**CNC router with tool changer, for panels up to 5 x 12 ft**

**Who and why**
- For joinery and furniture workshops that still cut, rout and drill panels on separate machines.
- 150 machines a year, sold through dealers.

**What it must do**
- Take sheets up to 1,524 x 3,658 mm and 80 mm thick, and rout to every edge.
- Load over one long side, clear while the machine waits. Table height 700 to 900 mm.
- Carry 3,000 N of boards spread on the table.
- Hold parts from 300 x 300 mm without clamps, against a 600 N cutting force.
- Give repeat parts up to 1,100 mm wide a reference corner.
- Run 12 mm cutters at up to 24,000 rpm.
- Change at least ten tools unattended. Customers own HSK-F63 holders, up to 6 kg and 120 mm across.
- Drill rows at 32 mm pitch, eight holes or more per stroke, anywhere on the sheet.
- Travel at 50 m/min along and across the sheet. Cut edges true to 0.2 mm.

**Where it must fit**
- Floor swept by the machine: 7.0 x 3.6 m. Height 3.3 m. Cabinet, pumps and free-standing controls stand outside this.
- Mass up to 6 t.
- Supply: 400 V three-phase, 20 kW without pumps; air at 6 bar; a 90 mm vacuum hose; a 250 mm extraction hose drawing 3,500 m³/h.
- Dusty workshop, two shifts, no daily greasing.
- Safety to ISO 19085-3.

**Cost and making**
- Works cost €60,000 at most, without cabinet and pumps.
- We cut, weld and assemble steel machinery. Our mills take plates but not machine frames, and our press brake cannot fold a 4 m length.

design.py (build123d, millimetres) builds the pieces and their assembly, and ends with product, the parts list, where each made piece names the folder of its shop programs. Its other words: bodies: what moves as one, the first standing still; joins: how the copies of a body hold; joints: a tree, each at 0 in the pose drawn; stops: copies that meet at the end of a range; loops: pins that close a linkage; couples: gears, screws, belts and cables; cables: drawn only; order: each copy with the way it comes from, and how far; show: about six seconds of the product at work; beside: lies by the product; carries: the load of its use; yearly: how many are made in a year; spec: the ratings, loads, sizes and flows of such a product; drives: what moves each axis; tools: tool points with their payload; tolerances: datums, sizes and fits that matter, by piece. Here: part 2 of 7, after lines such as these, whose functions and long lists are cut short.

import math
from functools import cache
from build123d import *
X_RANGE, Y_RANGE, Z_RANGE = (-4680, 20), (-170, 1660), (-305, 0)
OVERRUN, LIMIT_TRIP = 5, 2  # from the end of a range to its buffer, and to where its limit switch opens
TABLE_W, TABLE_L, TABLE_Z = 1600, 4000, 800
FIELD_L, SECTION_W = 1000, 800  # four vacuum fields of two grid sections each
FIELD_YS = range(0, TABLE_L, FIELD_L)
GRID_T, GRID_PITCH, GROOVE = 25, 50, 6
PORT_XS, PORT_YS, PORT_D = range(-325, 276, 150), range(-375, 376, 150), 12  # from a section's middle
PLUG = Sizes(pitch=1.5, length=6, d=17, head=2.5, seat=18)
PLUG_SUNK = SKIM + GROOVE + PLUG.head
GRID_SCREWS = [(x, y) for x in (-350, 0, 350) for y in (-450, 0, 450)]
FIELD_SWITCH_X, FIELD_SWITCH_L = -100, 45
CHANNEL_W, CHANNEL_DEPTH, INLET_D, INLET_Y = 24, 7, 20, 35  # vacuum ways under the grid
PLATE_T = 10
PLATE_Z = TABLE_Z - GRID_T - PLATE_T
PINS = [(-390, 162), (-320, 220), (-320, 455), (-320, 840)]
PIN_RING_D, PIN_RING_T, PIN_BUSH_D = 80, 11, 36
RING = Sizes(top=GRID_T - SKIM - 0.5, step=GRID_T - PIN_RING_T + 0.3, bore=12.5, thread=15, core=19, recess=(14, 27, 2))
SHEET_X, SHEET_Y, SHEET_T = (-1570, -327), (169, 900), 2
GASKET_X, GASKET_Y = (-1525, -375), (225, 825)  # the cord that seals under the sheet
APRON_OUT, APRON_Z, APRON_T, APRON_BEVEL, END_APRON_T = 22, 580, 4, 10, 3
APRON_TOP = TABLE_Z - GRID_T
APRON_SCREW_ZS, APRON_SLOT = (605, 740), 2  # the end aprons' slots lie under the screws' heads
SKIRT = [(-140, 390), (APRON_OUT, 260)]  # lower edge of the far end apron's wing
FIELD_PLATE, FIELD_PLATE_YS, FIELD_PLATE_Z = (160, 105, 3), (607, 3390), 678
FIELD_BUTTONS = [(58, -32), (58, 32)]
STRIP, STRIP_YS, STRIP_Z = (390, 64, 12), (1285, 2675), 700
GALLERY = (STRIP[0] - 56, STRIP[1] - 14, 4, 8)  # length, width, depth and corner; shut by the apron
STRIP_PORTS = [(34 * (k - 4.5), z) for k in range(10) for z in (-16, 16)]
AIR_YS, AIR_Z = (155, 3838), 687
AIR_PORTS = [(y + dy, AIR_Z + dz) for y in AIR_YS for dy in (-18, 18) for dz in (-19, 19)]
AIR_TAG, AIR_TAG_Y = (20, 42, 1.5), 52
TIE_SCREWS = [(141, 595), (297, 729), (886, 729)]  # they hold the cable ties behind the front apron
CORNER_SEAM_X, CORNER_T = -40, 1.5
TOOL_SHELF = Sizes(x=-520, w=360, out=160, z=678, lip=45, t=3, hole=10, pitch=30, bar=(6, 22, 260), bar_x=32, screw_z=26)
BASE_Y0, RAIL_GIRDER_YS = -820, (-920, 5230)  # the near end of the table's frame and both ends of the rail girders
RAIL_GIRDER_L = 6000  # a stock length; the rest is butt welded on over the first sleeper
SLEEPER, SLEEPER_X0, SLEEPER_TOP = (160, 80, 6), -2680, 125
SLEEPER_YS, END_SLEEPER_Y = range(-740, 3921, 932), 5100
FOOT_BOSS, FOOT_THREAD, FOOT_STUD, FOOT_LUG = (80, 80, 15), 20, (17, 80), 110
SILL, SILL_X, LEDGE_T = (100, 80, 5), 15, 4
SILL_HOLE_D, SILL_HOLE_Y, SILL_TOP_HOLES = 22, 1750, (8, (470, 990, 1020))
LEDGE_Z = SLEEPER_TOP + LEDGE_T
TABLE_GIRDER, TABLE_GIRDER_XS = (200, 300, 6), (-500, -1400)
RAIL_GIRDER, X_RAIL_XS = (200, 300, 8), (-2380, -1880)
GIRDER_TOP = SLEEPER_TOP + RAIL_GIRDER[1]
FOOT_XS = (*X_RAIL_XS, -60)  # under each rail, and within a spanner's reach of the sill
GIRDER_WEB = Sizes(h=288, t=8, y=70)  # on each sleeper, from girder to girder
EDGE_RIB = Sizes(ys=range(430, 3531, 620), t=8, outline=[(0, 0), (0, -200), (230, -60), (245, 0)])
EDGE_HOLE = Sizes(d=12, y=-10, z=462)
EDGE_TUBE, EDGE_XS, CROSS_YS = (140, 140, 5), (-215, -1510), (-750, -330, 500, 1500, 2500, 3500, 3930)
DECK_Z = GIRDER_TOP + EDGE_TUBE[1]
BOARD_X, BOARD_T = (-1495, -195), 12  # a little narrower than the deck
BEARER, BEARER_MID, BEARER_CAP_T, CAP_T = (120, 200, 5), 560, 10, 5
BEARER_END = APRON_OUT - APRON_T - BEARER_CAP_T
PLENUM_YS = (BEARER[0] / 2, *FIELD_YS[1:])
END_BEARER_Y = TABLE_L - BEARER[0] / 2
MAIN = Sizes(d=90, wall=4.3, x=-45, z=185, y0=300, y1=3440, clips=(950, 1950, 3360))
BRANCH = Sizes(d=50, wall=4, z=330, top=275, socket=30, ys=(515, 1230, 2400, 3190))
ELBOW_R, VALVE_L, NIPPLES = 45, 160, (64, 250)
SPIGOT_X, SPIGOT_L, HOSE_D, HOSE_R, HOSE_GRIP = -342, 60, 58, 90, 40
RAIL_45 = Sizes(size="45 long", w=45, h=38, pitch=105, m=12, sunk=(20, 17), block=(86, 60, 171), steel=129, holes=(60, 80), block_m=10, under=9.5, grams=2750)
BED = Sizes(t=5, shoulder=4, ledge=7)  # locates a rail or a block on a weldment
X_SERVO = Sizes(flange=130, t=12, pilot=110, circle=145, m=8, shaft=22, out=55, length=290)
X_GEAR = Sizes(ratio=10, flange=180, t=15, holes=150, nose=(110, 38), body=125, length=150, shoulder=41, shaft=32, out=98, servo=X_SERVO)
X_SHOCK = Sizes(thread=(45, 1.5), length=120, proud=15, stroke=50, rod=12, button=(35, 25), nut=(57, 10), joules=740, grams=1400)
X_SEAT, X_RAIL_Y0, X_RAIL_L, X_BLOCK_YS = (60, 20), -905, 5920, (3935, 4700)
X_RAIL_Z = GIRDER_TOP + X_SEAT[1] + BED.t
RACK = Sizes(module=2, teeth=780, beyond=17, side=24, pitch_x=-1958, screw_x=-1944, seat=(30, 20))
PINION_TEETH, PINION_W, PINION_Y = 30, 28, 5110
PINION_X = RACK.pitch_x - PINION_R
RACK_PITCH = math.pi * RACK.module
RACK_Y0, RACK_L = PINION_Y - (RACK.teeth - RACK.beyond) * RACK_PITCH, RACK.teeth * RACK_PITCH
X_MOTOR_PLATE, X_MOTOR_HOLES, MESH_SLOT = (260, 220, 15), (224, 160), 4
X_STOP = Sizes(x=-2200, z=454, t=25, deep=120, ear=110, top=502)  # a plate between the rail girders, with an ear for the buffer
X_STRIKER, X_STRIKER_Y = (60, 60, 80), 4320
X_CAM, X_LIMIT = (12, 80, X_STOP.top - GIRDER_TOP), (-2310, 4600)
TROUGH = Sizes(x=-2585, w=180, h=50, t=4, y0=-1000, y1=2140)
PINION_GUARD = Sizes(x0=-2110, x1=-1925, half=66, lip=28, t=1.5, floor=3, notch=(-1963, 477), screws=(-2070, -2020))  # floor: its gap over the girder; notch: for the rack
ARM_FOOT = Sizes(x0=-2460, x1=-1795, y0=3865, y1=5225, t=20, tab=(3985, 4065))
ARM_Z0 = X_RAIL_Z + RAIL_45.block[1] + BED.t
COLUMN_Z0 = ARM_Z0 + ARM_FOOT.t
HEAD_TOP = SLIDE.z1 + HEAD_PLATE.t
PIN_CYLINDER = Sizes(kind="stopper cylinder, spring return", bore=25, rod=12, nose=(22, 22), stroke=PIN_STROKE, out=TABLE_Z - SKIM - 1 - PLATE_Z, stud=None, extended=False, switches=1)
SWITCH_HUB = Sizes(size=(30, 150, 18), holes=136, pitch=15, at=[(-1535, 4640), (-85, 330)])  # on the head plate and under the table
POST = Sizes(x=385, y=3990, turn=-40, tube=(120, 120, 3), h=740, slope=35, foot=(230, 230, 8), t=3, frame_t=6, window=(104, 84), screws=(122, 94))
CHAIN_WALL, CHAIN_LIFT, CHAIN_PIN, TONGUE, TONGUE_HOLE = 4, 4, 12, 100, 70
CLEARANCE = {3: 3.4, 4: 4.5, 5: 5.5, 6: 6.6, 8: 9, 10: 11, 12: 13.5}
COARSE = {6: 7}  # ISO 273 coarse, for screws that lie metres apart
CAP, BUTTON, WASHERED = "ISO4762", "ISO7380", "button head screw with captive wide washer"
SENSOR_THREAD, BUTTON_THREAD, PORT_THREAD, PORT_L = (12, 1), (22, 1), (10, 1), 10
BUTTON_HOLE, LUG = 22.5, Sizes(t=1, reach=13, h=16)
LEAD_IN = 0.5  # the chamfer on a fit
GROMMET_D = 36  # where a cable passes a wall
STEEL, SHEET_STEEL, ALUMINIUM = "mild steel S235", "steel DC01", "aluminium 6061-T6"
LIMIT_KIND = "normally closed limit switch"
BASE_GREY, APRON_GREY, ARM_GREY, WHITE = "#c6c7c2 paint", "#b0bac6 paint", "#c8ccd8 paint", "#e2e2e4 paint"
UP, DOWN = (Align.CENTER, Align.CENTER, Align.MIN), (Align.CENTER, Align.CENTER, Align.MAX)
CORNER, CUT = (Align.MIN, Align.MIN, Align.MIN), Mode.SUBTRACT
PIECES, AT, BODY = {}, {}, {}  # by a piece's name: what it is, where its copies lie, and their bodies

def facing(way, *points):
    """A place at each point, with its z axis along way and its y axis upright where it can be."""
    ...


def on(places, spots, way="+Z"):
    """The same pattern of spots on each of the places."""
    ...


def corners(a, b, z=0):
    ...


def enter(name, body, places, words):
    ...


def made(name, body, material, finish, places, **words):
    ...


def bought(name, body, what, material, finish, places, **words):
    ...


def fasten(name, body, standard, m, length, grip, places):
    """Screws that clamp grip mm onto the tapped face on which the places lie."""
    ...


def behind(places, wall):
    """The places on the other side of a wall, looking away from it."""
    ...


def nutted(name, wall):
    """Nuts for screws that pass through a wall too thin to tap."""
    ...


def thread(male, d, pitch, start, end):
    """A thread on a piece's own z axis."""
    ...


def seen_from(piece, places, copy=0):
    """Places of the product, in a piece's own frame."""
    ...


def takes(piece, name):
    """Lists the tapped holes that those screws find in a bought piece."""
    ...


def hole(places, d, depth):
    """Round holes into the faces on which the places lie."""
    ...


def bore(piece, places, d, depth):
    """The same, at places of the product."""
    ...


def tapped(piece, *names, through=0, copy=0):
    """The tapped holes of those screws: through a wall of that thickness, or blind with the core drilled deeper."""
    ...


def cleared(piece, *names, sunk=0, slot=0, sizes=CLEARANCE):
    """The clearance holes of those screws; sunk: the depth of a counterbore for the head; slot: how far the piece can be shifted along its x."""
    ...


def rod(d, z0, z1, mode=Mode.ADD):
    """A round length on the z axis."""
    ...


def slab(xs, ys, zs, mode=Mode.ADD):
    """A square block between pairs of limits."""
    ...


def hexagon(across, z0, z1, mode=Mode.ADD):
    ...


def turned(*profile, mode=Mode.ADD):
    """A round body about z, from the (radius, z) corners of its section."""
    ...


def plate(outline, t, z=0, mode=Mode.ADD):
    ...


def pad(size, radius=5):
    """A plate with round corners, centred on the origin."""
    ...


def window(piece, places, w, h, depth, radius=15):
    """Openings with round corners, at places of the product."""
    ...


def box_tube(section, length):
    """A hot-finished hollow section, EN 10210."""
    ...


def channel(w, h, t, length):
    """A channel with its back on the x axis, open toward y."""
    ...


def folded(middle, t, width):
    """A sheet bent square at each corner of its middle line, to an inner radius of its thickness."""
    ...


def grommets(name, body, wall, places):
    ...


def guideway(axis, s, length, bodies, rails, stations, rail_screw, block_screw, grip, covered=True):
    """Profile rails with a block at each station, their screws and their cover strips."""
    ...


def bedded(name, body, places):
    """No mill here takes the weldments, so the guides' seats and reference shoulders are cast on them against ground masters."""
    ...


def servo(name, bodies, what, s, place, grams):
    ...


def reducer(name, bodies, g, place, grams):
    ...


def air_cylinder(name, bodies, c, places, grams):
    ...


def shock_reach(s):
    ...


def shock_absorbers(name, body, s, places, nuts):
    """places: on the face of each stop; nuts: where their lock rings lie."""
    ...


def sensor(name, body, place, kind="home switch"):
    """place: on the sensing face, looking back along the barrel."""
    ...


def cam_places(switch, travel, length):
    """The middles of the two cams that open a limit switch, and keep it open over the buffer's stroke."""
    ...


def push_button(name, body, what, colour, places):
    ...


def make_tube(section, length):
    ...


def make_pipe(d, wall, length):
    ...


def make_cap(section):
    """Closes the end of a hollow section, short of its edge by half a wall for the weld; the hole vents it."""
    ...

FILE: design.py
# ================================================================ energy chains


def chain_turns(c, travel=0):
    """The bend at each pin after that much travel of the moving end; the loop rolls on by half of it."""
    start = c.lead + c.sense * travel / (2 * c.pitch)
    return [180 / c.bent * max(0, min(k + 1, start + c.bent) - max(k, start)) for k in range(c.lead + c.bent - 1 + c.run)]


def energy_chain(c, origin, heading, inward):
    """Lays the links from the fixed end's pin; each is a body of its own."""
    place = Plane(origin, x_dir=heading, z_dir=Vector(heading).cross(Vector(inward))).location
    c.start, c.links, what = place, [], f"energy chain {c.h} x {c.w}, pitch {c.pitch}"
    for turn in chain_turns(c):
        c.links.append(place * Rot(0, 0, turn))
        place = c.links[-1] * Pos(c.pitch, 0, 0)
    c.end, c.bodies = place, [f"{c.axis} chain {k + 1}" for k in range(len(c.links))]
    c.rise = seen_from_start(c).Y
    bought(f"{c.axis} chain foot", c.ends[0], what, "PA6-GF30", "#2c2926 plastic", [c.start])
    bought(f"{c.axis} chain link", c.bodies, what, "PA6-GF30", "#2c2926 plastic", c.links)
    bought(f"{c.axis} chain head", c.ends[1], what, "PA6-GF30", "#2c2926 plastic", [c.end])


def seen_from_start(c):
    return (c.start.inverse() * c.end).position


def chain_screws(c, head_lift, lengths):
    """head_lift: from the links' outer edge to the face that the moving end is screwed to."""
    c.head_lift = head_lift
    for end, body, place, x, lift, length in zip(("foot", "head"), c.ends, (c.start, c.end), (-TONGUE_HOLE, TONGUE_HOLE), (CHAIN_LIFT, head_lift), lengths):
        fasten(f"{c.axis} chain {end} screw", body, BUTTON, 6, length, lift + 1, on([place], [(x, -c.h / 2 - lift, side * c.w / 4) for side in (-1, 1)], "+Y"))


def cheeks(c, x0, x1, pivot, outer, slot=0):
    """A pair of side plates, round about the pivot: the outer pair has holes, the inner pair pins."""
    inside = c.w / 2 - CHAIN_WALL if outer else c.w / 2 - 2 * CHAIN_WALL - 0.3
    for z in (inside, -inside - CHAIN_WALL):
        with BuildSketch(Plane.XY.offset(z)) as side:
            with Locations(((x0 + x1) / 2, 0)):
                Rectangle(x1 - x0, c.h)
            with Locations((pivot, 0)):
                Circle(c.h / 2)
                if slot:
                    SlotCenterToCenter(slot, CHAIN_PIN + 0.3, mode=CUT)
                elif outer:
                    Circle(CHAIN_PIN / 2 + 0.15, mode=CUT)
        extrude(side.sketch, amount=CHAIN_WALL)
    if not outer:
        with Locations(*[(pivot, 0, side * (c.w / 2 - CHAIN_WALL)) for side in (-1, 1)]):
            Cylinder(CHAIN_PIN / 2, 2 * CHAIN_WALL - 1)


def chain_frame(c, x, long):
    slab((x - long / 2, x + long / 2), (-c.h / 2, c.h / 2), (-c.w / 2, c.w / 2))
    slab((x - long / 2, x + long / 2), (CHAIN_WALL - c.h / 2, c.h / 2 - CHAIN_WALL), (2 * CHAIN_WALL + 0.3 - c.w / 2, c.w / 2 - 2 * CHAIN_WALL - 0.3), CUT)


@cache
def make_chain_link(c):
    with BuildPart() as part:
        cheeks(c, 0, c.pitch / 2, 0, True)
        cheeks(c, c.pitch / 2, c.pitch, c.pitch, False)
        chain_frame(c, c.pitch / 2, (c.pitch - c.h) * 0.7)
    return part.part


def make_chain_foot(c):
    with BuildPart() as part:
        cheeks(c, -c.h / 2 - 12, 0, 0, False)
        chain_frame(c, -c.h / 2 - 12, 12)
        slab((-TONGUE, -c.h / 2 - 6), (-c.h / 2 - CHAIN_LIFT, 1 - c.h / 2), (-c.w / 2, c.w / 2))
        cleared(f"{c.axis} chain foot", f"{c.axis} chain foot screw")
    return part.part


def make_chain_head(c):
    with BuildPart() as part:
        cheeks(c, 0, c.h / 2 + 16, 0, True, slot=16)
        chain_frame(c, c.h / 2 + 16, 12)
        slab((c.h / 2 + 10, TONGUE), (-c.h / 2 - c.head_lift, 1 - c.h / 2), (-c.w / 2, c.w / 2))
        cleared(f"{c.axis} chain head", f"{c.axis} chain head screw")
    return part.part


# ================================================================ base: a weldment of hollow sections

SLEEPER_Z, GIRDER_Z, EDGE_Z, BEARER_Z = SLEEPER_TOP - SLEEPER[1] / 2, GIRDER_TOP - RAIL_GIRDER[1] / 2, GIRDER_TOP + EDGE_TUBE[1] / 2, DECK_Z + BEARER[1] / 2
SIDE_L, LEDGE_X0 = TABLE_L - BASE_Y0, TABLE_GIRDER_XS[0] + TABLE_GIRDER[0] / 2
SILL_CENTRE = (SILL_X + SILL[0] / 2, LEDGE_Z - SILL[1] / 2)
FEET = [(x, y) for y in SLEEPER_YS for x in FOOT_XS] + [(x, END_SLEEPER_Y) for x in X_RAIL_XS]
SLEEPER_UNDER = SLEEPER_TOP - SLEEPER[1]
SLEEPER_L, END_SLEEPER_L = SILL_X - SLEEPER_X0, X_RAIL_XS[1] - X_RAIL_XS[0] + RAIL_GIRDER[0]
CROSS_L, GIRDER_STUB_L, BEARER_L = EDGE_XS[0] - EDGE_XS[1] - EDGE_TUBE[0], RAIL_GIRDER_YS[1] - RAIL_GIRDER_YS[0] - RAIL_GIRDER_L, TABLE_W + 2 * BEARER_END
# The webs make each sleeper a deep beam, through which the table's weight holds the arm's tilting moment. Each: the girders it joins, and its sleepers.
GIRDER_WEBS = {"Rail web": (X_RAIL_XS, [*SLEEPER_YS, END_SLEEPER_Y]), "Middle web": ((X_RAIL_XS[1], TABLE_GIRDER_XS[1]), SLEEPER_YS), "Table web": (TABLE_GIRDER_XS[::-1], SLEEPER_YS)}


def both_ends(xzs, ys=(BASE_Y0, TABLE_L)):
    return [place for way, y in zip(("-Y", "+Y"), ys) for place in facing(way, *[(x, y, z) for x, z in xzs])]


made("Sleeper", "base", STEEL, BASE_GREY, facing("+X", *[(SLEEPER_X0, y, SLEEPER_Z) for y in SLEEPER_YS]))
made("End sleeper", "base", STEEL, BASE_GREY, facing("+X", (X_RAIL_XS[0] - RAIL_GIRDER[0] / 2, END_SLEEPER_Y, SLEEPER_Z)))
made("Foot boss", "base", STEEL, BASE_GREY, [Pos(x, y, SLEEPER_UNDER - FOOT_BOSS[2]) for x, y in FEET])
# The rear row of feet goes on anchor studs in the floor
bought("Levelling foot", "base", "levelling foot 110 with M20 stud and anchor lug", "steel C45", "zinc steel", [Pos(x, y, 0) * Rot(0, 0, -90) for x, y in FEET], threads=[thread(True, FOOT_THREAD, 2.5, *FOOT_STUD)])
enter("Foot nut", "base", behind(AT["Foot boss"], 0), {"bought": f"ISO4035 M{FOOT_THREAD}"})
made("Sill", "base", STEEL, BASE_GREY, facing("+Y", (SILL_CENTRE[0], BASE_Y0, SILL_CENTRE[1])))
made("Sill cap", "base", STEEL, BASE_GREY, both_ends([SILL_CENTRE]))
made("Ledge plate", "base", STEEL, BASE_GREY, [Pos(LEDGE_X0, BASE_Y0 + k * SIDE_L / 2, SLEEPER_TOP) for k in range(2)])
made("Table girder", "base", STEEL, "#8e9090 paint", facing("+Y", *[(x, BASE_Y0, GIRDER_Z) for x in TABLE_GIRDER_XS]))
made("Rail girder", "base", STEEL, BASE_GREY, facing("+Y", *[(x, RAIL_GIRDER_YS[0] + GIRDER_STUB_L, GIRDER_Z) for x in X_RAIL_XS]))
made("Girder stub", "base", STEEL, BASE_GREY, facing("+Y", *[(x, RAIL_GIRDER_YS[0], GIRDER_Z) for x in X_RAIL_XS]))
made("Girder cap", "base", STEEL, BASE_GREY, both_ends([(x, GIRDER_Z) for x in TABLE_GIRDER_XS]) + both_ends([(x, GIRDER_Z) for x in X_RAIL_XS], RAIL_GIRDER_YS))
for name, (xs, ys) in GIRDER_WEBS.items():
    made(name, "base", STEEL, BASE_GREY, facing("-Y", *[(xs[0] + RAIL_GIRDER[0] / 2, y + GIRDER_WEB.y, SLEEPER_TOP) for y in ys]))
made("Edge rib", "base", STEEL, "#8e9090 paint", facing("-Y", *[(LEDGE_X0, y, GIRDER_TOP) for y in EDGE_RIB.ys]))
made("Cross member", "base", STEEL, BASE_GREY, facing("+X", *[(EDGE_XS[1] + EDGE_TUBE[0] / 2, y, EDGE_Z) for y in CROSS_YS]))
made("Edge tube", "base", STEEL, "#d4d6d6 paint", facing("+Y", *[(x, BASE_Y0, EDGE_Z) for x in EDGE_XS]))
made("Edge cap", "base", STEEL, BASE_GREY, both_ends([(x, EDGE_Z) for x in EDGE_XS]))
made("Deck board", "base", "MDF", "#e8c39c paint", facing("+Y", (sum(BOARD_X) / 2, BASE_Y0, DECK_Z + BOARD_T / 2)))
fasten("Deck screw", "base", WASHERED, 5, 20, BOARD_T, facing("+Z", *[(x, CROSS_YS[0], DECK_Z) for x in (BOARD_X[0] + 150, BOARD_X[1] - 150)]))
made("Chain trough", "base", STEEL, BASE_GREY, facing("+Y", (TROUGH.x, TROUGH.y0, SLEEPER_TOP)))


@cache
def make_sleeper():
    with BuildPart() as part:
        box_tube(SLEEPER, SLEEPER_L)
        bore("Sleeper", facing("-Z", *[(x, SLEEPER_YS[0], SLEEPER_UNDER) for x in FOOT_XS]), FOOT_THREAD + 2, SLEEPER[2])
        tapped("Sleeper", "Base box screw", through=SLEEPER[2], copy=3)
    return part.part


@cache
def make_end_sleeper():
    with BuildPart() as part:
        box_tube(SLEEPER, END_SLEEPER_L)
        bore("End sleeper", facing("-Z", *[(x, END_SLEEPER_Y, SLEEPER_UNDER) for x in X_RAIL_XS]), FOOT_THREAD + 2, SLEEPER[2])
    return part.part


@cache
def make_foot_boss():
    with BuildPart() as part:
        pad(FOOT_BOSS, 8)
        rod(FOOT_THREAD, 0, FOOT_BOSS[2], CUT)
    return part.part


@cache
def make_levelling_foot():
    with BuildPart() as part:
        with BuildSketch():
            two_circles(55, 25, FOOT_LUG)
            with Locations((FOOT_LUG, 0)):
                Circle(CLEARANCE[12] / 2, mode=CUT)
        extrude(amount=6)
        hexagon(30, 6, FOOT_STUD[0])
        rod(FOOT_THREAD, *FOOT_STUD)
    return part.part


@cache
def make_sill():
    with BuildPart() as part:
        box_tube(SILL, SIDE_L)
        bore("Sill", facing("+X", (SILL_X + SILL[0], SILL_HOLE_Y, SILL_CENTRE[1])), SILL_HOLE_D, SILL[2])
        bore("Sill", facing("+Z", *[(SILL_CENTRE[0], y, LEDGE_Z) for y in SILL_TOP_HOLES[1]]), SILL_TOP_HOLES[0], SILL[2])
    return part.part


@cache
def make_sill_cap():
    return make_cap(SILL)


@cache
def make_ledge_plate():
    with BuildPart() as part:
        Box(SILL_X - LEDGE_X0, SIDE_L / 2, LEDGE_T, align=CORNER)
        for copy in range(2):
            tapped("Ledge plate", "Pipe clip screw", through=LEDGE_T, copy=copy)
    return part.part


@cache
def make_table_girder():
    return make_tube(TABLE_GIRDER, SIDE_L)


@cache
def make_rail_girder():
    return make_tube(RAIL_GIRDER, RAIL_GIRDER_L)


@cache
def make_girder_stub():
    return make_tube(RAIL_GIRDER, GIRDER_STUB_L)


@cache
def make_girder_cap():
    return make_cap(RAIL_GIRDER)


@cache
def make_girder_web(name):
    (x0, x1), _ = GIRDER_WEBS[name]
    with BuildPart() as part:
        Box(x1 - x0 - RAIL_GIRDER[0], GIRDER_WEB.h, GIRDER_WEB.t, align=CORNER)
    return part.part


@cache
def make_edge_rib():
    with BuildPart() as part:
        plate(EDGE_RIB.outline, EDGE_RIB.t)
    return part.part


@cache
def make_cross_member():
    with BuildPart() as part:
        box_tube(EDGE_TUBE, CROSS_L)
        tapped("Cross member", "Deck screw", through=EDGE_TUBE[2])
    return part.part


@cache
def make_edge_tube():
    with BuildPart() as part:
        box_tube(EDGE_TUBE, SIDE_L)
        bore("Edge tube", facing("+X", (EDGE_XS[0] + EDGE_TUBE[0] / 2, EDGE_HOLE.y, EDGE_HOLE.z)), EDGE_HOLE.d, EDGE_TUBE[2])
    return part.part


@cache
def make_edge_cap():
    return make_cap(EDGE_TUBE)


@cache
def make_deck_board():
    with BuildPart() as part:
        Box(BOARD_X[1] - BOARD_X[0], BOARD_T, -BASE_Y0, align=UP)
        cleared("Deck board", "Deck screw")
    return part.part


@cache
def make_chain_trough():
    with BuildPart() as part:
        channel(TROUGH.w, TROUGH.h, TROUGH.t, TROUGH.y1 - TROUGH.y0)
        cleared("Chain trough", "X chain foot screw")
    return part.part


# ================================================================ table: four of its bearers are the vacuum plenums


def bearers(*ys):
    return facing("+X", *[(-TABLE_W - BEARER_END, y, BEARER_Z) for y in ys])


def sections(*which):
    """(field, rear): the rear row is the front row turned round."""
    return [Pos(-SECTION_W * (rear + 0.5), FIELD_YS[field] + FIELD_L / 2, APRON_TOP) * Rot(0, 0, 180 * rear) for field, rear in which]


def on_apron(*yzs, out=0):
    return facing("+X", *[(APRON_OUT + out, y, z) for y, z in yzs])


def covered(place):
    return GASKET_X[0] < place.position.X < GASKET_X[1] and GASKET_Y[0] < place.position.Y < GASKET_Y[1]


SECTIONS = sections(*[(field, rear) for field in range(len(FIELD_YS)) for rear in (0, 1)])
PORTS = [(x, y) for x in PORT_XS for y in PORT_YS]
INLET_XS = [place.position.X for place in on(SECTIONS[:2], [(x, 0, 0) for x in PORT_XS])]
MID_BEARER_YS, APRON_YS = [y + BEARER_MID for y in FIELD_YS], (*PLENUM_YS, END_BEARER_Y)
APRON_IN, END_SCREW_XS = APRON_OUT - APRON_T, (-60, -TABLE_W / 2, 60 - TABLE_W)

made("End plenum", "base", STEEL, BASE_GREY, bearers(PLENUM_YS[0]))
made("Plenum", "base", STEEL, BASE_GREY, bearers(*PLENUM_YS[1:]))
made("Bearer", "base", STEEL, BASE_GREY, bearers(*MID_BEARER_YS))
made("End bearer", "base", STEEL, BASE_GREY, bearers(END_BEARER_Y))
made("Bearer cap", "base", STEEL, BASE_GREY, [*facing("+X", *[(BEARER_END, y, BEARER_Z) for y in (*APRON_YS, *MID_BEARER_YS)]), *facing("-X", *[(-TABLE_W - BEARER_END, y, BEARER_Z) for y in (*APRON_YS, *MID_BEARER_YS)])])
made("Spigot", "base", STEEL, BASE_GREY, [Pos(SPIGOT_X, y, DECK_Z - SPIGOT_L) for y in PLENUM_YS])
made("First table plate", "base", STEEL, BASE_GREY, [Pos(-TABLE_W, 0, PLATE_Z)])
made("Table plate", "base", STEEL, BASE_GREY, [Pos(-TABLE_W, y, PLATE_Z) for y in FIELD_YS[1:]])
# The grid sections are bedded on sealant round each vacuum way, and the machine skims them flat with its own spindle
for name, which in {"Stop grid": [(0, 0)], "End grid": [(0, 1), (3, 0)], "Corner grid": [(3, 1)], "Middle grid": [(1, 0), (1, 1), (2, 0), (2, 1)]}.items():
    made(name, "base", "phenolic laminate", "#3b3836 plastic", sections(*which))
fasten("Grid screw", "base", CAP, 8, 20, 11, on(SECTIONS, [(x, y, 0) for x, y in GRID_SCREWS]))
# The plugs lie under the groove floors, so that cord and vacuum pass over them.
bought("Port plug", "base", f"blanking plug M{PORT_D} x {PLUG.pitch} with sealing lip", "PA6", "#e6e2d6 plastic",
       [place for place in on(SECTIONS, [(x, y, GRID_T - PLUG_SUNK) for x, y in PORTS]) if not covered(place)], threads=[thread(True, PORT_D, PLUG.pitch, 0, -PLUG.length)])
bought("Field switch", "base", "vacuum switch M10 x 1 with sealing ring, 24 V, PNP", "brass C360", "nickel", facing("+Y", *[(FIELD_SWITCH_X, y + BEARER[0] / 2, DECK_Z + 45) for y in PLENUM_YS]),
       grams=60, threads=[thread(True, *PORT_THREAD, 0, -PORT_L)])
bought("Switch hub", ["slide", "base"], "passive distribution box for eight M8 switch plugs, 24 V", "PBT-GF30", "black plastic",
       [*facing("+Z", (*SWITCH_HUB.at[0], HEAD_TOP)), *facing("-Z", (*SWITCH_HUB.at[1], PLATE_Z))])
for name, body, hub in zip(("Head hub screw", "Table hub screw"), BODY["Switch hub"], AT["Switch hub"]):
    fasten(name, body, CAP, 4, 25, SWITCH_HUB.size[2], on([hub], [(0, side * SWITCH_HUB.holes / 2, 0) for side in (-1, 1)]))
made("Stop ring", "base", ALUMINIUM, "aluminium", [Pos(x, y, APRON_TOP) for x, y in PINS], threads=[thread(False, PIN_CYLINDER.nose[0], 1.5, 0, RING.thread)])
air_cylinder("Stop pin", ("base", [f"stop pin {k + 1}" for k in range(len(PINS))]), PIN_CYLINDER, facing("-Z", *[(x, y, PLATE_Z) for x, y in PINS]), 180)
bought("Gasket", "base", f"sponge rubber cord {GROOVE} x 9, cut to length", "foam", "black rubber", [Pos(sum(GASKET_X) / 2, sum(GASKET_Y) / 2, TABLE_Z - GROOVE)])
bought("Work sheet", "base", "plastic sheet 2 mm, the work", "ABS", "#a19c97 plastic", [Pos(SHEET_X[0], SHEET_Y[0], TABLE_Z)], prop=True)

made("Front apron", "base", "aluminium 6063-T6", APRON_GREY, facing("-Y", (0, TABLE_L, APRON_Z)))
made("Rear apron", "base", "aluminium 6063-T6", APRON_GREY, facing("+Y", (-TABLE_W, 0, APRON_Z)))
made("Near apron", "base", SHEET_STEEL, "#bcc7e0 paint", facing("-Y", (0, 0, APRON_Z)))
made("Far apron", "base", SHEET_STEEL, "#bcc7e0 paint", facing("-Y", (0, TABLE_L + END_APRON_T, APRON_Z)))
fasten("Front apron screw", "base", BUTTON, 6, 12, APRON_T, facing("+X", *[(APRON_IN, y, z) for y in APRON_YS for z in APRON_SCREW_ZS]))
fasten("Rear apron screw", "base", BUTTON, 6, 12, APRON_T, facing("-X", *[(-TABLE_W - APRON_IN, y, z) for y in APRON_YS for z in APRON_SCREW_ZS]))
fasten("Near apron screw", "base", BUTTON, 5, 10, END_APRON_T, facing("-Y", *[(x, 0, z) for x in END_SCREW_XS for z in APRON_SCREW_ZS]))
fasten("Far apron screw", "base", BUTTON, 5, 10, END_APRON_T, facing("+Y", *[(x, TABLE_L, z) for x in END_SCREW_XS for z in APRON_SCREW_ZS]))
made("Tool shelf", "base", SHEET_STEEL, "#c3c6cf paint", facing("+X", (TOOL_SHELF.x, -END_APRON_T, TOOL_SHELF.z)))
fasten("Tool shelf screw", "base", CAP, 5, 12, END_APRON_T + TOOL_SHELF.t, facing("-Y", *[(TOOL_SHELF.x + x, 0, TOOL_SHELF.z + TOOL_SHELF.screw_z) for x in (18, TOOL_SHELF.w - 18)]))
made("Shelf bar", "base", STEEL, "#c3c6cf paint", on(AT["Tool shelf"], [(-TOOL_SHELF.t - TOOL_SHELF.bar[0] / 2, TOOL_SHELF.screw_z, TOOL_SHELF.bar_x)]))
made("Apron corner", "base", SHEET_STEEL, "#bcc7e0 paint", on(AT["Near apron"], [(0, 0, END_APRON_T)]))
fasten("Tie screw", "base", BUTTON, 5, 12, 0, on_apron(*TIE_SCREWS))
nutted("Tie", APRON_T)
made("Air tag", "base", "aluminium 5052-H32", "#22242c paint", on_apron(*[(y + side * AIR_TAG_Y, AIR_Z) for y in AIR_YS for side in (-1, 1)]))
made("Field plate", "base", "aluminium 5052-H32", "#22242c paint", on_apron(*[(y, FIELD_PLATE_Z) for y in FIELD_PLATE_YS]))
push_button("Field button", "base", "push button for a vacuum field", "#d8d4cf", on(AT["Field plate"], [(y, z, FIELD_PLATE[2]) for y, z in FIELD_BUTTONS]))
# The strips are bedded on flange sealant
made("Port strip", "base", "brass C360", "brass", on_apron(*[(y, STRIP_Z) for y in STRIP_YS]))
fasten("Port strip screw", "base", CAP, 5, 25, STRIP[2], on(AT["Port strip"], [(side * (STRIP[0] / 2 - 11), 0, 0) for side in (-1, 1)]))
nutted("Port strip", APRON_T)
bought("Strip fitting", "base", "push-in fitting M10 x 1 for 8 mm tube, with sealing ring", "brass C360", "nickel", behind(AT["Port strip"], APRON_T), threads=[thread(True, *PORT_THREAD, 0, -5)])
for name, finish, places in (("Vacuum coupling", "brass", on(AT["Port strip"], [(y, z, STRIP[2]) for y, z in STRIP_PORTS])), ("Air coupling", "nickel", on_apron(*AIR_PORTS))):
    bought(name, "base", "self-closing quick coupling, M10 x 1, with sealing ring", "brass C360", finish, places, threads=[thread(True, *PORT_THREAD, 0, -PORT_L)])
enter("Coupling nut", "base", behind(AT["Air coupling"], APRON_T), {"bought": "ISO4035 M10x1"})


def plenum_holes(piece):
    y = AT[piece][0].position.Y
    bore(piece, facing("+Z", *[(x, y // FIELD_L * FIELD_L + INLET_Y, PLATE_Z) for x in INLET_XS]), INLET_D, BEARER[2])
    bore(piece, facing("-Z", (SPIGOT_X, y, DECK_Z)), BRANCH.d - 2 * BRANCH.wall, BEARER[2])
    bore(piece, AT["Field switch"], PORT_THREAD[0], BEARER[2])


@cache
def make_end_plenum():
    with BuildPart() as part:
        box_tube(BEARER, BEARER_L)
        plenum_holes("End plenum")
        tapped("End plenum", "Near apron screw", "Tool shelf screw", through=BEARER[2])
    return part.part


@cache
def make_plenum():
    with BuildPart() as part:
        box_tube(BEARER, BEARER_L)
        plenum_holes("Plenum")
    return part.part


@cache
def make_bearer():
    return make_tube(BEARER, BEARER_L)


@cache
def make_end_bearer():
    with BuildPart() as part:
        box_tube(BEARER, BEARER_L)
        tapped("End bearer", "Far apron screw", through=BEARER[2])
    return part.part


@cache
def make_bearer_cap():
    with BuildPart() as part:
        pad((BEARER[0] - BEARER[2], BEARER[1] - BEARER[2], BEARER_CAP_T))
        tapped("Bearer cap", "Front apron screw", through=BEARER_CAP_T)
    return part.part


@cache
def make_spigot():
    return make_pipe(BRANCH.d, BRANCH.wall, SPIGOT_L)


def table_plate(piece):
    Box(TABLE_W, FIELD_L, PLATE_T, align=CORNER)
    hole(facing("+Z", *[(TABLE_W + x, INLET_Y, PLATE_T) for x in INLET_XS]), INLET_D, PLATE_T)
    tapped(piece, "Grid screw", through=PLATE_T)


@cache
def make_first_table_plate():
    with BuildPart() as part:
        table_plate("First table plate")
        bore("First table plate", AT["Stop ring"], PIN_CYLINDER.nose[0] + 1, PLATE_T)
        tapped("First table plate", "Table hub screw", through=PLATE_T)
    return part.part


@cache
def make_table_plate():
    with BuildPart() as part:
        table_plate("Table plate")
    return part.part


def grid_grooves(border):
    """The grooves' middle lines. They end at the outer edge's groove; border: the end (-1 or 1) that has a plain border, or 0."""
    xs = [GRID_PITCH * (k + 0.5) - SECTION_W / 2 for k in range(SECTION_W // GRID_PITCH)]
    ys = [GRID_PITCH * (k + 0.5) - FIELD_L / 2 for k in range(FIELD_L // GRID_PITCH)]
    ys = ys[1:] if border < 0 else ys[:-1] if border > 0 else ys
    y0, y1 = ys[0] if border < 0 else -FIELD_L / 2 - GROOVE, ys[-1] if border > 0 else FIELD_L / 2 + GROOVE
    return [((x, y0), (x, y1)) for x in xs], [((-SECTION_W / 2 - GROOVE, y), (xs[-1], y)) for y in ys]


def grid(piece, border, rings=()):
    Box(SECTION_W, FIELD_L, GRID_T, align=UP)
    with BuildSketch() as ways:
        with Locations(*[(x, 0) for x in PORT_XS]):
            SlotCenterToCenter(FIELD_L - 2 * INLET_Y, CHANNEL_W, rotation=90)
    extrude(ways.sketch, amount=CHANNEL_DEPTH, mode=CUT)
    for d, depth in ((PORT_D, GRID_T), (PLUG.seat, PLUG_SUNK)):
        hole(facing("+Z", *[(x, y, GRID_T) for x, y in PORTS]), d, depth)
    cleared(piece, "Grid screw", sunk=GRID_T)
    if rings:
        bore(piece, rings, PIN_RING_D + 0.4, PIN_RING_T)
        bore(piece, rings, PIN_BUSH_D + 0.4, GRID_T)
    with BuildSketch(Plane.XY.offset(GRID_T)) as grooves:
        for lines in grid_grooves(border):
            (x0, y0), (x1, y1) = lines[0]
            with Locations(*[((a[0] + b[0]) / 2, (a[1] + b[1]) / 2) for a, b in lines]):
                SlotCenterToCenter(math.hypot(x1 - x0, y1 - y0), GROOVE, rotation=90 if x0 == x1 else 0)
    extrude(grooves.sketch, amount=-GROOVE, mode=CUT)


@cache
def make_stop_grid():
    with BuildPart() as part:
        grid("Stop grid", -1, facing("+Z", *[(x, y, TABLE_Z) for x, y in PINS]))
    return part.part


@cache
def make_end_grid():
    with BuildPart() as part:
        grid("End grid", 1)
    return part.part


@cache
def make_corner_grid():
    with BuildPart() as part:
        grid("Corner grid", -1)
    return part.part


@cache
def make_middle_grid():
    with BuildPart() as part:
        grid("Middle grid", 0)
    return part.part


@cache
def make_stop_ring():
    top, step, (inner, outer, deep) = RING.top, RING.step, RING.recess
    with BuildPart() as part:
        turned((0, 0), (PIN_BUSH_D / 2 - LEAD_IN, 0), (PIN_BUSH_D / 2, LEAD_IN), (PIN_BUSH_D / 2, step), (PIN_RING_D / 2, step), (PIN_RING_D / 2, top), (0, top))
        turned((inner, top - deep), (outer, top - deep), (outer, top), (inner, top), mode=CUT)
        rod(PIN_CYLINDER.nose[0], 0, RING.thread, CUT)
        rod(PIN_CYLINDER.nose[0] - 1.5, 0, RING.core, CUT)
        rod(RING.bore, 0, top, CUT)
    return part.part


@cache
def make_port_plug():
    with BuildPart() as part:
        rod(PORT_D, -PLUG.length, 0)
        rod(PLUG.d, 0, PLUG.head)
        hexagon(6, PLUG.head - 5, PLUG.head, CUT)
    return part.part


@cache
def make_field_switch():
    with BuildPart() as part:
        rod(PORT_THREAD[0], -PORT_L, 0)
        hexagon(19, 0, 8)
        rod(18, 8, FIELD_SWITCH_L)
    return part.part


@cache
def make_gasket():
    """9 high when free; drawn as it lies when the vacuum has pulled the sheet down and squeezed it by a third."""
    w, length = GASKET_X[1] - GASKET_X[0], GASKET_Y[1] - GASKET_Y[0]
    with BuildPart() as part:
        with BuildSketch():
            RectangleRounded(w + GROOVE, length + GROOVE, GROOVE)
            Rectangle(w - GROOVE, length - GROOVE, mode=CUT)
        extrude(amount=GROOVE)
    return part.part


@cache
def make_work_sheet():
    with BuildPart() as part:
        Box(SHEET_X[1] - SHEET_X[0], SHEET_Y[1] - SHEET_Y[0], SHEET_T, align=CORNER)
    return part.part


def apron_section():
    """Drawn in aluminium rather than folded, since the brake is shorter than the table."""
    h, lean = APRON_TOP - APRON_Z, 1
    return [(APRON_IN, 0), (APRON_OUT, 0), (APRON_OUT, h - APRON_BEVEL), (APRON_OUT - APRON_BEVEL, h), (1, h), (1, h - APRON_T),
            (APRON_OUT - APRON_BEVEL - lean, h - APRON_T), (APRON_IN, h - APRON_BEVEL - lean)]


@cache
def make_front_apron():
    with BuildPart() as part:
        plate(apron_section(), TABLE_L)
        cleared("Front apron", "Front apron screw", sizes=COARSE)
        cleared("Front apron", "Port strip screw", "Tie screw")
        bore("Front apron", AT["Field button"], BUTTON_HOLE, APRON_T + FIELD_PLATE[2])
        bore("Front apron", AT["Air coupling"] + AT["Port strip"], PORT_THREAD[0], APRON_T)
    return part.part


@cache
def make_rear_apron():
    with BuildPart() as part:
        plate(apron_section(), TABLE_L)
        cleared("Rear apron", "Rear apron screw", sizes=COARSE)
    return part.part


def end_apron_top():
    front = apron_section()[2:4]
    return [*front, *[(-TABLE_W - x, z) for x, z in reversed(front)], (-TABLE_W - APRON_OUT, 0)]


@cache
def make_near_apron():
    with BuildPart() as part:
        plate([(APRON_OUT, 0), *end_apron_top()], END_APRON_T)
        cleared("Near apron", "Near apron screw", "Tool shelf screw", slot=APRON_SLOT)
    return part.part


@cache
def make_apron_corner():
    with BuildPart() as part:
        plate([(CORNER_SEAM_X, 0), *apron_section()[1:4], (CORNER_SEAM_X, APRON_TOP - APRON_Z)], CORNER_T)
    return part.part


@cache
def make_far_apron():
    with BuildPart() as part:
        plate([(SKIRT[0][0], 0), *[(x, z - APRON_Z) for x, z in SKIRT], *end_apron_top()], END_APRON_T)
        cleared("Far apron", "Far apron screw", slot=APRON_SLOT)
    return part.part


@cache
def make_tool_shelf():
    s = TOOL_SHELF
    with BuildPart() as part:
        folded([(-s.out, 0), (-s.t / 2, 0), (-s.t / 2, s.lip)], s.t, s.w)
        spots = [(-28 - row * s.pitch * 0.7, s.t / 2, s.pitch * (k + 0.75 + row % 2 / 2)) for row in range(6) for k in range(s.w // s.pitch - 1)]
        hole(facing("+Y", *spots), s.hole, s.t)
        cleared("Tool shelf", "Tool shelf screw")
    return part.part


@cache
def make_air_tag():
    with BuildPart() as part:
        pad(AIR_TAG, 2)
    return part.part


@cache
def make_field_plate():
    with BuildPart() as part:
        pad(FIELD_PLATE, 3)
        hole(facing("+Z", *[(y, z, FIELD_PLATE[2]) for y, z in FIELD_BUTTONS]), BUTTON_HOLE, FIELD_PLATE[2])
    return part.part


@cache
def make_port_strip():
    with BuildPart() as part:
        pad(STRIP, 6)
        with BuildSketch():
            RectangleRounded(*GALLERY[:2], GALLERY[3])
        extrude(amount=GALLERY[2], mode=CUT)
        hole(facing("+Z", *[(y, z, STRIP[2]) for y, z in STRIP_PORTS]), PORT_THREAD[0], STRIP[2])
        cleared("Port strip", "Port strip screw")
    return part.part


# ================================================================ vacuum main, valves and hoses

BRANCH_BORE, SOCKET_D = BRANCH.d - 2 * BRANCH.wall, BRANCH.d + 10
TEE_Y, ANGLE_OUT = BRANCH.ys[2], 55


def in_branch(way, *ys):
    return facing(way, *[(MAIN.x, y, BRANCH.z) for y in ys])


def on_main(*ys, z=MAIN.z):
    return [Pos(MAIN.x, y, z) for y in ys]


VALVE_YS = (BRANCH.ys[0] - ELBOW_R - NIPPLES[0], TEE_Y - ELBOW_R - NIPPLES[1], TEE_Y + ELBOW_R + NIPPLES[0])
# Each hose: where its valve's spigot ends, the way it heads, and where it turns under the table.
HOSES = [(VALVE_YS[0] - VALVE_L, -1, PLENUM_YS[0] - 190), (BRANCH.ys[1] - ANGLE_OUT - HOSE_GRIP, -1, PLENUM_YS[1] - 300),
         (VALVE_YS[1] - VALVE_L, -1, PLENUM_YS[2] - 260), (VALVE_YS[2] + VALVE_L, 1, PLENUM_YS[3])]
HOSE_NAMES = ["Hose A", "Hose B", "Hose C", "Hose D"]

made("Vacuum main", "base", "PVC", "#e4e2de plastic", facing("+Y", (MAIN.x, MAIN.y0, MAIN.z)))
bought("Main cap", "base", "PVC end cap 90", "PVC", "#e4e2de plastic", facing("+Y", (MAIN.x, MAIN.y1, MAIN.z)))
bought("Pipe clip", "base", "pipe clip 90", "PP", "#cfccc4 plastic", facing("+Y", *[(MAIN.x, y, MAIN.z) for y in MAIN.clips]))
fasten("Pipe clip screw", "base", CAP, 4, 12, 6, facing("+Z", *[(MAIN.x - 62, y, LEDGE_Z) for y in MAIN.clips]))
bought("Saddle", "base", "PVC saddle 90 x 50", "PVC", "#e4e2e8 plastic", on_main(*BRANCH.ys))
bought("Elbow", "base", "PVC elbow 50", "PVC", "#3c3f48 plastic", on_main(BRANCH.ys[0], z=BRANCH.top))
bought("Tee", "base", "PVC tee 50", "PVC", "#eeeef2 plastic", on_main(TEE_Y, z=BRANCH.top))
made("Short nipple", "base", "PVC", "#3c3f48 plastic", [*in_branch("-Y", BRANCH.ys[0] - ELBOW_R), *in_branch("+Y", TEE_Y + ELBOW_R)])
made("Long nipple", "base", "PVC", "#3c3f48 plastic", in_branch("-Y", TEE_Y - ELBOW_R))
bought("Field valve", "base", "coaxial 3/2 vacuum valve DN 40, piloted by its own vacuum, 8 mm take-off on its outlet, 24 V 2 W", "aluminium 6061-T6", "#9a9ca8 paint", [*in_branch("-Y", *VALVE_YS[:2]), *in_branch("+Y", VALVE_YS[2])], grams=900)
bought("Angle valve", "base", "angle 3/2 vacuum valve DN 40, piloted by its own vacuum, 8 mm take-off on its outlet, 24 V 2 W", "aluminium 6061-T6", "aluminium", on_main(BRANCH.ys[1], z=BRANCH.top), grams=1100)
bought("Relief valve", "base", "vacuum relief valve DN 40 with vacuum switch, 24 V", "aluminium 6061-T6", "#b8c2dc paint", on_main(BRANCH.ys[3], z=BRANCH.top), grams=800)
for name, (y, _, _) in zip(HOSE_NAMES, HOSES):
    bought(name, "base", "vacuum hose 50, wire reinforced", "TPU", "#8b8886 rubber", [Pos(MAIN.x, y, BRANCH.z)], grams=700)
bought("Hose clip", "base", "worm drive hose clip 50 to 70", "stainless steel 304", "steel",
       [*[in_branch("+Y", y - heading * HOSE_GRIP / 2)[0] for y, heading, _ in HOSES], *[Pos(SPIGOT_X, y, DECK_Z - SPIGOT_L + HOSE_GRIP / 2) for y in PLENUM_YS]])
bought("Feed hose", "base", "vacuum hose 90 from the pumps", "rubber NBR", "#4a4a4e rubber", facing("-Y", (MAIN.x, MAIN.y0 + 70, MAIN.z)), grams=1800)
bought("Feed clip", "base", "band clamp 100", "stainless steel 304", "steel", facing("+Y", (MAIN.x, MAIN.y0 + 45, MAIN.z)))


@cache
def make_vacuum_main():
    with BuildPart() as part:
        rod(MAIN.d, 0, MAIN.y1 - MAIN.y0)
        rod(MAIN.d - 2 * MAIN.wall, 0, MAIN.y1 - MAIN.y0, CUT)
        bore("Vacuum main", on_main(*BRANCH.ys, z=MAIN.z + MAIN.d / 2), BRANCH_BORE, MAIN.d / 4)
    return part.part


@cache
def make_main_cap():
    with BuildPart() as part:
        turned((MAIN.d / 2 + 0.05, -40), (MAIN.d / 2 + 5, -40), (MAIN.d / 2 + 5, 2), (MAIN.d / 2 - 2, 8), (0, 8), (0, 0), (MAIN.d / 2 + 0.05, 0))
    return part.part


@cache
def make_pipe_clip():
    foot = LEDGE_Z - MAIN.z
    with BuildPart() as part:
        rod(MAIN.d + 7, -12, 12)
        slab((-25, 72), (foot, foot + 6), (-12, 12))
        slab((-25, 25), (foot, -30), (-12, 12))
        rod(MAIN.d, -12, 12, CUT)
        cleared("Pipe clip", "Pipe clip screw")
    return part.part


@cache
def make_saddle():
    with BuildPart() as part:
        Cylinder(MAIN.d / 2 + 4, 80, rotation=(90, 0, 0))
        slab((-60, 60), (-60, 60), (-60, 20), CUT)
        rod(BRANCH.d, 20, BRANCH.top - MAIN.z)
        Cylinder(MAIN.d / 2 + 0.03, 90, rotation=(90, 0, 0), mode=CUT)
        rod(BRANCH_BORE, 0, BRANCH.top - MAIN.z, CUT)
    return part.part

def sockets(*places):
    """Sockets for 50 mm pipe; each place lies on a socket's floor and looks out of it."""
    with Locations(*places):
        Cylinder(SOCKET_D / 2 + 1, BRANCH.socket, align=UP)
        Cylinder(BRANCH.d / 2 + 0.03, BRANCH.socket, align=UP, mode=CUT)


@cache
def make_elbow():
    rise = BRANCH.z - BRANCH.top
    with BuildPart() as part:
        with BuildSketch(Plane.XY.offset(rise - ELBOW_R)):
            Circle(SOCKET_D / 2)
            Circle(BRANCH_BORE / 2, mode=CUT)
        revolve(axis=Axis((0, -ELBOW_R, rise - ELBOW_R), (1, 0, 0)), revolution_arc=90)
        rod(SOCKET_D + 2, 0, rise - ELBOW_R)
        rod(BRANCH_BORE, 0, rise - ELBOW_R, CUT)
        sockets(*facing("-Z", (0, 0, 0)), *facing("-Y", (0, -ELBOW_R, rise)))
    return part.part


@cache
def make_tee():
    rise = BRANCH.z - BRANCH.top
    with BuildPart() as part:
        for d, mode in ((SOCKET_D, Mode.ADD), (BRANCH_BORE, CUT)):
            rod(d - 2, 0, rise, mode)
            with Locations((0, 0, rise)):
                Cylinder(d / 2, 2 * ELBOW_R, rotation=(90, 0, 0), mode=mode)
        sockets(*facing("-Z", (0, 0, 0)), *facing("-Y", (0, -ELBOW_R, rise)), *facing("+Y", (0, ELBOW_R, rise)))
    return part.part


@cache
def make_short_nipple():
    return make_pipe(BRANCH.d, BRANCH.wall, NIPPLES[0])


@cache
def make_long_nipple():
    return make_pipe(BRANCH.d, BRANCH.wall, NIPPLES[1])


@cache
def make_field_valve():
    body = VALVE_L - HOSE_GRIP
    with BuildPart() as part:
        turned((0, 0), (34, 0), (34, 14), (38, 18), (38, body - 18), (34, body - 14), (34, body), (BRANCH.d / 2, body), (BRANCH.d / 2, VALVE_L), (0, VALVE_L))
        slab((-14, 14), (30, 56), (35, 80))
        sockets(*facing("-Z", (0, 0, 0)))
        rod(BRANCH_BORE, 0, VALVE_L, CUT)
    return part.part


@cache
def make_angle_valve():
    rise = BRANCH.z - BRANCH.top
    with BuildPart() as part:
        turned((0, 0), (35, 0), (35, 90), (44, 94), (44, 132), (40, 137), (6, 137), (6, 165), (0, 165))
        with Locations(*facing("-Y", (0, 0, rise))):
            Cylinder(SOCKET_D / 2 + 2, ANGLE_OUT, align=UP)
            Cylinder(BRANCH.d / 2, ANGLE_OUT + HOSE_GRIP, align=UP)
            Cylinder(BRANCH_BORE / 2, ANGLE_OUT + HOSE_GRIP, align=UP, mode=CUT)
        rod(BRANCH_BORE + 4, 0, rise + 28, CUT)
        sockets(*facing("-Z", (0, 0, 0)))
    return part.part


@cache
def make_relief_valve():
    with BuildPart() as part:
        turned((0, 0), (29, 0), (29, 90), (34, 94), (34, 135), (24, 142), (24, 160), (30, 162), (30, 195), (0, 200))
        rod(BRANCH_BORE, 0, 120, CUT)
        sockets(*facing("-Z", (0, 0, 0)))
    return part.part


@cache
def make_hose(k):
    y, heading, turn = HOSES[k]
    inward, plenum = SPIGOT_X - MAIN.x, PLENUM_YS[k] - y
    route = [(0, -heading * (HOSE_GRIP - 3), 0), (0, turn - y, 0), (inward, turn - y, 0), (inward, plenum, 0), (inward, plenum, DECK_Z - SPIGOT_L + HOSE_GRIP - BRANCH.z)]
    with BuildPart() as part:
        with BuildLine():
            FilletPolyline(*dict.fromkeys(route), radius=HOSE_R)
        with BuildSketch(Plane(route[0], z_dir=(0, heading, 0))):
            Circle(HOSE_D / 2)
            Circle(BRANCH.d / 2, mode=CUT)
        sweep()
    return part.part


def make_clip(d, w):
    with BuildPart() as part:
        rod(d + 2, -w / 2, w / 2)
        slab((-12, 12), (d / 2 - 2, d / 2 + 10), (-6, 6))
        rod(d, -w / 2, w / 2, CUT)
    return part.part


@cache
def make_hose_clip():
    return make_clip(HOSE_D, 12)


@cache
def make_feed_clip():
    return make_clip(MAIN.d + 10, 40)


@cache
def make_feed_hose():
    return make_pipe(MAIN.d + 10, 5, MAIN.y0 + 70 - BASE_Y0)


# ================================================================ start pedestal

POST_AT = Pos(POST.x, POST.y, 0) * Rot(0, 0, POST.turn)
POST_TOP = POST_AT * Pos(0, 0, POST.h) * Rot(0, POST.slope, 0)
POST_FACE = (round(POST.tube[0] / math.cos(math.radians(POST.slope))), POST.tube[1])
made("Pedestal foot", "base", STEEL, WHITE, [POST_AT])
made("Pedestal tube", "base", STEEL, "#ccd6ea paint", [POST_AT * Pos(0, 0, POST.foot[2])])
made("Pedestal frame", "base", STEEL, WHITE, [POST_TOP])
made("Pedestal top", "base", STEEL, WHITE, [POST_TOP * Pos(0, 0, POST.frame_t)])
fasten("Pedestal screw", "base", BUTTON, 5, 10, POST.t, on(AT["Pedestal top"], corners(*POST.screws)))
grommets("Pedestal grommet", "base", POST.tube[2], on(AT["Pedestal tube"], [(-POST.tube[0] / 2, 0, 40)], "-X"))
POST_BUTTONS = on(AT["Pedestal top"], [(x, y, POST.t) for x, y in ((-32, -18), (8, 24), (34, -22))])
push_button("Start button", "base", "push button, cycle start", "#2f7a48", POST_BUTTONS[:1])
push_button("Reset button", "base", "push button, reset", "#e0a830", POST_BUTTONS[2:])
push_button("Pedestal stop button", "base", "emergency stop button, two break contacts", "#d8352a", POST_BUTTONS[1:2])


@cache
def make_pedestal_foot():
    with BuildPart() as part:
        pad(POST.foot, 10)
        hole(facing("+Z", *corners(POST.foot[0] - 45, POST.foot[1] - 45, POST.foot[2])), 11, POST.foot[2])
    return part.part


@cache
def make_pedestal_tube():
    with BuildPart() as part:
        box_tube(POST.tube, POST.h + POST.tube[0])
        split(bisect_by=Plane(seen_from("Pedestal tube", [POST_TOP])[0]), keep=Keep.BOTTOM)
        bore("Pedestal tube", AT["Pedestal grommet"], GROMMET_D, POST.tube[2])
    return part.part


@cache
def make_pedestal_frame():
    with BuildPart() as part:
        pad((*POST_FACE, POST.frame_t))
        window("Pedestal frame", AT["Pedestal top"], *POST.window, POST.frame_t, 8)
        tapped("Pedestal frame", "Pedestal screw", through=POST.frame_t)
    return part.part


@cache
def make_pedestal_top():
    with BuildPart() as part:
        pad((*POST_FACE, POST.t))
        bore("Pedestal top", POST_BUTTONS, BUTTON_HOLE, POST.t)
        cleared("Pedestal top", "Pedestal screw")
    return part.part


# ================================================================ X axis: profile rails, rack and pinion

made("X rail seat", "base", STEEL, "steel", facing("+Y", *[(x, X_RAIL_Y0, GIRDER_TOP + X_SEAT[1] / 2) for x in X_RAIL_XS]))
made("Rack seat", "base", STEEL, "steel", facing("+Y", (RACK.screw_x, RACK_Y0, GIRDER_TOP + RACK.seat[1] / 2)))
guideway("X", RAIL_45, X_RAIL_L, ("base", "arm"), facing("+Y", *[(x, X_RAIL_Y0, X_RAIL_Z) for x in X_RAIL_XS]), [y - X_RAIL_Y0 for y in X_BLOCK_YS], 40, 35, ARM_FOOT.t + BED.t)
bedded("X rail bed", "base", AT["X rail"])
bedded("Rack bed", "base", facing("-Y", (RACK.pitch_x, RACK_Y0 + round(RACK_L), X_RAIL_Z)))
bedded("X block bed", "arm", [block * Pos(0, RAIL_45.block[1], 0) * Rot(0, 0, 180) for block in AT["X block"]])
RACK_SET = f"rack and pinion set, module {RACK.module}, hardened and ground"
bought("Rack", "base", RACK_SET, "steel C45", "blackened steel", [Pos(RACK.pitch_x, RACK_Y0, X_RAIL_Z)])
bought("Pinion", "X pinion", RACK_SET, "case-hardening steel 16MnCr5", "steel", [Pos(PINION_X, PINION_Y, X_RAIL_Z + 1)])
fasten("Rack screw", "base", CAP, 6, 35, 17, facing("+Z", *[(RACK.screw_x, RACK_Y0 + (k + 10) * RACK_PITCH, X_RAIL_Z) for k in range(0, RACK.teeth - 10, 20)]))
STOP_GAP = X_STRIKER[1] / 2 + OVERRUN + shock_reach(X_SHOCK) + X_STOP.t / 2
X_STOP_YS = (X_STRIKER_Y + X_RANGE[0] - STOP_GAP, X_STRIKER_Y + X_RANGE[1] + STOP_GAP)
made("X stop", "base", STEEL, BASE_GREY, facing("-Y", *[(X_STOP.x, y + X_STOP.t / 2, X_STOP.z) for y in X_STOP_YS]))
made("X striker", "arm", STEEL, ARM_GREY, [Pos(X_STOP.x, X_STRIKER_Y, ARM_Z0 - X_STRIKER[2])])
X_STOP_FACES = [*facing("+Y", (X_STOP.x, X_STOP_YS[0] + X_STOP.t / 2, X_STOP.z)), *facing("-Y", (X_STOP.x, X_STOP_YS[1] - X_STOP.t / 2, X_STOP.z))]
shock_absorbers("X buffer", "base", X_SHOCK, X_STOP_FACES, X_STOP_FACES + behind(X_STOP_FACES, X_STOP.t))
sensor("X switch", "arm", Pos(X_STOP.x, X_STOP_YS[1], X_STOP.top + 2))
sensor("X limit switch", "arm", Pos(*X_LIMIT, X_STOP.top + 2), LIMIT_KIND)
made("X cam", "base", STEEL, BASE_GREY, [Pos(X_LIMIT[0], y, GIRDER_TOP) for y in cam_places(X_LIMIT[1], X_RANGE, X_CAM[1])])

X_GEAR_AT = Pos(PINION_X, PINION_Y, COLUMN_Z0 + X_MOTOR_PLATE[2])
made("X motor plate", "arm", STEEL, "blackened steel", [Pos(PINION_X, PINION_Y, COLUMN_Z0)])
fasten("X motor plate screw", "arm", CAP, 10, 30, X_MOTOR_PLATE[2], on(AT["X motor plate"], corners(*X_MOTOR_HOLES)))
reducer("X", ("arm", "X pinion", "X rotor"), X_GEAR, X_GEAR_AT, 14000)
fasten("X gearbox screw", "arm", CAP, 10, 25, X_GEAR.t, on([X_GEAR_AT], corners(X_GEAR.holes, X_GEAR.holes)))
servo("X", ("arm", "X rotor"), "AC servo motor 400 V 3.5 kW, 11 N m, 3000 rpm, absolute encoder, spring brake 18 N m 24 V", X_SERVO, X_GEAR_AT * Pos(0, 0, X_GEAR.length) * Rot(0, 0, -90), 16500)
AT["X gearbox input"] = [AT["X servo rotor"][0] * Pos(0, 0, -X_GEAR.length)]
takes("X gearbox", "X servo screw")
made("X shaft washer", "X pinion", STEEL, "zinc steel", facing("-Z", (PINION_X, PINION_Y, X_RAIL_Z + 1)))
fasten("X shaft screw", "X pinion", CAP, 10, 25, 5, on([X_GEAR_AT], [(0, 0, -X_GEAR.out)], "-Z"))
takes("X gearbox output", "X shaft screw")
GUARD_INSIDE = PINION_GUARD.half - PINION_GUARD.t / 2
made("Pinion guard", "arm", SHEET_STEEL, ARM_GREY, facing("+X", (PINION_GUARD.x0, PINION_Y, ARM_Z0)))
fasten("Pinion guard screw", "arm", BUTTON, 5, 10, PINION_GUARD.t, facing("-Z", *[(x, PINION_Y + side * (PINION_GUARD.half + 17), ARM_Z0) for x in PINION_GUARD.screws for side in (-1, 1)]))
